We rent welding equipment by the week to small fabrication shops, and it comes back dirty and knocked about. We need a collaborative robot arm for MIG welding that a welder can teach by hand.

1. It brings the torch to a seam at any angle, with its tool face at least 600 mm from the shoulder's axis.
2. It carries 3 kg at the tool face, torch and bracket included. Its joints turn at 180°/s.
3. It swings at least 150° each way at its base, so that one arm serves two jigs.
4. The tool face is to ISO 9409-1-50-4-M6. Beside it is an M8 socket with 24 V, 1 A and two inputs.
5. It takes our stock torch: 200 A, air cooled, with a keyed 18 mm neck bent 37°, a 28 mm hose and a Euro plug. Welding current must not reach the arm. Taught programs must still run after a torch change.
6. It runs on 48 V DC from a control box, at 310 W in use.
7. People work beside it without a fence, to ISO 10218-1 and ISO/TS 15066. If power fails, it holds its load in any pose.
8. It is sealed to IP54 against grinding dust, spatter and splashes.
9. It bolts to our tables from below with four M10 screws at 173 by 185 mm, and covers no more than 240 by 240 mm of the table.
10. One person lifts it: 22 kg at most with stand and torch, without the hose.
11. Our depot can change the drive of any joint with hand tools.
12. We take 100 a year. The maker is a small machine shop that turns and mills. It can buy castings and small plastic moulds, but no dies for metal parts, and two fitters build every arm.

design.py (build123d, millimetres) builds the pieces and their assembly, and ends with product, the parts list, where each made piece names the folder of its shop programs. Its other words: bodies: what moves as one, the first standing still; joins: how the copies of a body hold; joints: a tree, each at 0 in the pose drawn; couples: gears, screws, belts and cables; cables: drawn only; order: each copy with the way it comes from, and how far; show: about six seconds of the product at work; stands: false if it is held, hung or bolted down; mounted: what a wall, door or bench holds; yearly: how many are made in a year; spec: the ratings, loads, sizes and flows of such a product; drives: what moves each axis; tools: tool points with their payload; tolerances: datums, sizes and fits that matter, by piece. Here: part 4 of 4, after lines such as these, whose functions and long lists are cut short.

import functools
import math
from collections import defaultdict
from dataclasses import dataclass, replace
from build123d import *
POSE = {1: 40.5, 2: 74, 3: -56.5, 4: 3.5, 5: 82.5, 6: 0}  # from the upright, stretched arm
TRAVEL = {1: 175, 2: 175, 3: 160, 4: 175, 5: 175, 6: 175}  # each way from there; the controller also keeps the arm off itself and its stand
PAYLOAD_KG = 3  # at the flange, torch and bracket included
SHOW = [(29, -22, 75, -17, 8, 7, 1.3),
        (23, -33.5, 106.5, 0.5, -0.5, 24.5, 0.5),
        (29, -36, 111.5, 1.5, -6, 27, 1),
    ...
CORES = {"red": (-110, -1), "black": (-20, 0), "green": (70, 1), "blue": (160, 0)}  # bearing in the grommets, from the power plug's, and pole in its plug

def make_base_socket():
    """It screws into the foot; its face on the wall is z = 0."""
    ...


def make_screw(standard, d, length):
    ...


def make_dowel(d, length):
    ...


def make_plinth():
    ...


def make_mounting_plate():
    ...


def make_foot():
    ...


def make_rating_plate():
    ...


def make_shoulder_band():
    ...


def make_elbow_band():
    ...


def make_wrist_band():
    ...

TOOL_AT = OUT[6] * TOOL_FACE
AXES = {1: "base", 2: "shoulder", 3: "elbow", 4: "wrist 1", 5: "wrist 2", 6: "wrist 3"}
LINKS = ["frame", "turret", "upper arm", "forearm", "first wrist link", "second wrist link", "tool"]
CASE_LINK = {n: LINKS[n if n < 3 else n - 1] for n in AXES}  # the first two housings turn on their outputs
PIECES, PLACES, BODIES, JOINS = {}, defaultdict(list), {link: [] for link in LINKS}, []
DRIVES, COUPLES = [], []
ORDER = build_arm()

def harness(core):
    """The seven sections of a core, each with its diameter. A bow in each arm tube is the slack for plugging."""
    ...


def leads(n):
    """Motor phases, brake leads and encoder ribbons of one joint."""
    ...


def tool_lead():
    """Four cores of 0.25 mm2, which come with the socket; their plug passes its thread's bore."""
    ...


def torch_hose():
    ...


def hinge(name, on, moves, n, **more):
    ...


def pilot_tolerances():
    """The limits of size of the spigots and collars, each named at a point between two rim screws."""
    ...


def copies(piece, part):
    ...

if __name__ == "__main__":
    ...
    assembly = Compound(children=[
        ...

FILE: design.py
        *copies("Rating plate", make_rating_plate()),  # Rating plate
        *copies("Plinth", make_plinth()),  # Plinth
        *copies("Mounting plate", make_mounting_plate()),  # Mounting plate
        *copies("Cap screw M8x20", make_screw("ISO4762", 8, 20)),  # Cap screw M8x20
        *copies("Dowel 5x14", make_dowel(5, 14)),  # Dowel 5x14
        *copies("Foot", make_foot()),  # Foot
        *copies("Cap screw M6x16", make_screw("ISO4762", 6, 16)),  # Cap screw M6x16
        *copies("Base socket", make_base_socket()),  # Base socket
        *copies("Sunk screw M3x10", make_screw("ISO10642", 3, 10)),  # Sunk screw M3x10
        *copies("Shoulder band", make_shoulder_band()),  # Shoulder band
        *copies("Elbow band", make_elbow_band()),  # Elbow band
        *copies("Sunk screw M2.5x8", make_screw("ISO10642", 2.5, 8)),  # Sunk screw M2.5x8
        *copies("Wrist band", make_wrist_band()),  # Wrist band
    ])

product = {
    "name": "Trinity welding cobot",
    "yearly": 100,
    "pieces": PIECES,
    "bodies": BODIES,
    "joins": JOINS,
    "joints": [*[hinge(AXES[n], LINKS[n - 1], LINKS[n], n, range=[-TRAVEL[n] - POSE[n], TRAVEL[n] - POSE[n]]) for n in AXES],
               *[hinge(f"{AXES[n]} rotor", CASE_LINK[n], f"{AXES[n]} rotor", n) for n in AXES]],
    "couples": COUPLES,
    # Rated and peak are the reducer's limits, which its motor reaches through 101 to 1 at 70%: without a time limit the motors give 74, 35 and 18 N m.
    # The brakes hold 101, 61 and 25 N m at the joint: twice what weight and payload ask, and less than the reducer's peak.
    "drives": DRIVES,
    "tools": [{"on": "Tool flange-1", "at": TOOL_AT.position, "payload_kg": PAYLOAD_KG}],
    # 48 V, 310 W in use: from the control box through the base socket, then red and black from board to board. With motors and bridges at 85%, all six joints at full speed
    #   draw 21 A at rated and 43 A at peak torque, the wrists 3.3 and 12 A of that. The box has the braking resistor, on the arm's side of its contactors, and a slow 25 A fuse
    #   for the 30 A connectors and 2.5 mm2 cores as far as J4. There a 12 A fuse at each small board's inlet takes over, for the 13 A connectors and 1 mm2 cores.
    #   On each drive board a comparator stops the bridges at 56 V, and a suppressor diode takes what is left in the windings.
    # SAFE, 24 V, 1.6 A at most: from the box's safety relay, by the third core of the blue cable. It alone feeds the brakes and the 12 V, 0.01 A of the gate drivers.
    # 3.3 V, 0.15 A (controller, CAN, encoders): made on each board; the drive boards make it from 48 V or from SAFE, whichever is there.
    # 24 V, 1 A, switched and fused: made on the tool board for the tool socket, beside two protected inputs, by the grey lead. The bus doesn't leave the arm.
    # Earth: green, from the base socket's shell to each board's mounting pads, and by pillars and screws on masked faces to the housings; the laps' rivets reach the tubes.
    # Motors (14.5 A peak at J1 and J2, 11 A at J3, 7 A at the wrists): the three half bridges of their own board, by the yellow, brown and white leads.
    # Brakes (24 V, 0.25 A to open, held at half that): from SAFE through the board's brake switch, which the controller reads back, by the orange leads.
    #   Without SAFE the coil's current dies against a 38 V suppressor, and the brake grips within 20 ms.
    # Motor and output encoders: the board's SPI, by the grey ribbons.
    # Commands: the CAN pair of the blue cable, from the base socket through all boards to its end resistor on the tool board; a TVS array guards it at every signal socket.
    # Emergency stop, category 1: its button is on the box. The drives brake the arm to rest; after 0.4 s the safety relay opens SAFE, and 0.1 s later two contactors open 48 V.
    #   Without SAFE every brake closes, and 40 ms later no gate is driven, whatever the controllers do or the motors feed back. At a power cut the relay opens SAFE at once,
    #   and the box's capacitors hold 48 V for those 40 ms. To free someone, a hold-to-run button feeds SAFE alone from the box's battery, and one brake at a time is opened.
    # Welding current, gas and wire: the torch hose only, which the sleeve in the torch block insulates from the arm.
    "cables": [*[{"d": d, "finish": f"{core} plastic", "through": section} for core in CORES for d, section in harness(core)],
               *[cable for n in AXES for cable in leads(n)], tool_lead(), torch_hose()],
    "order": ORDER,
    "tolerances": pilot_tolerances(),
    "show": [{"move": dict(zip(AXES.values(), angles)), "seconds": seconds} for *angles, seconds in SHOW],
    "stands": False,
    "mounted": ["Plinth-1"],  # by four M10 screws from under the welding table
    "spec": {"grams": 18700, "volts": 48, "watts": 310, "ip": 54, "mates": [["Tool flange-1", "PCD 50"]]},
}
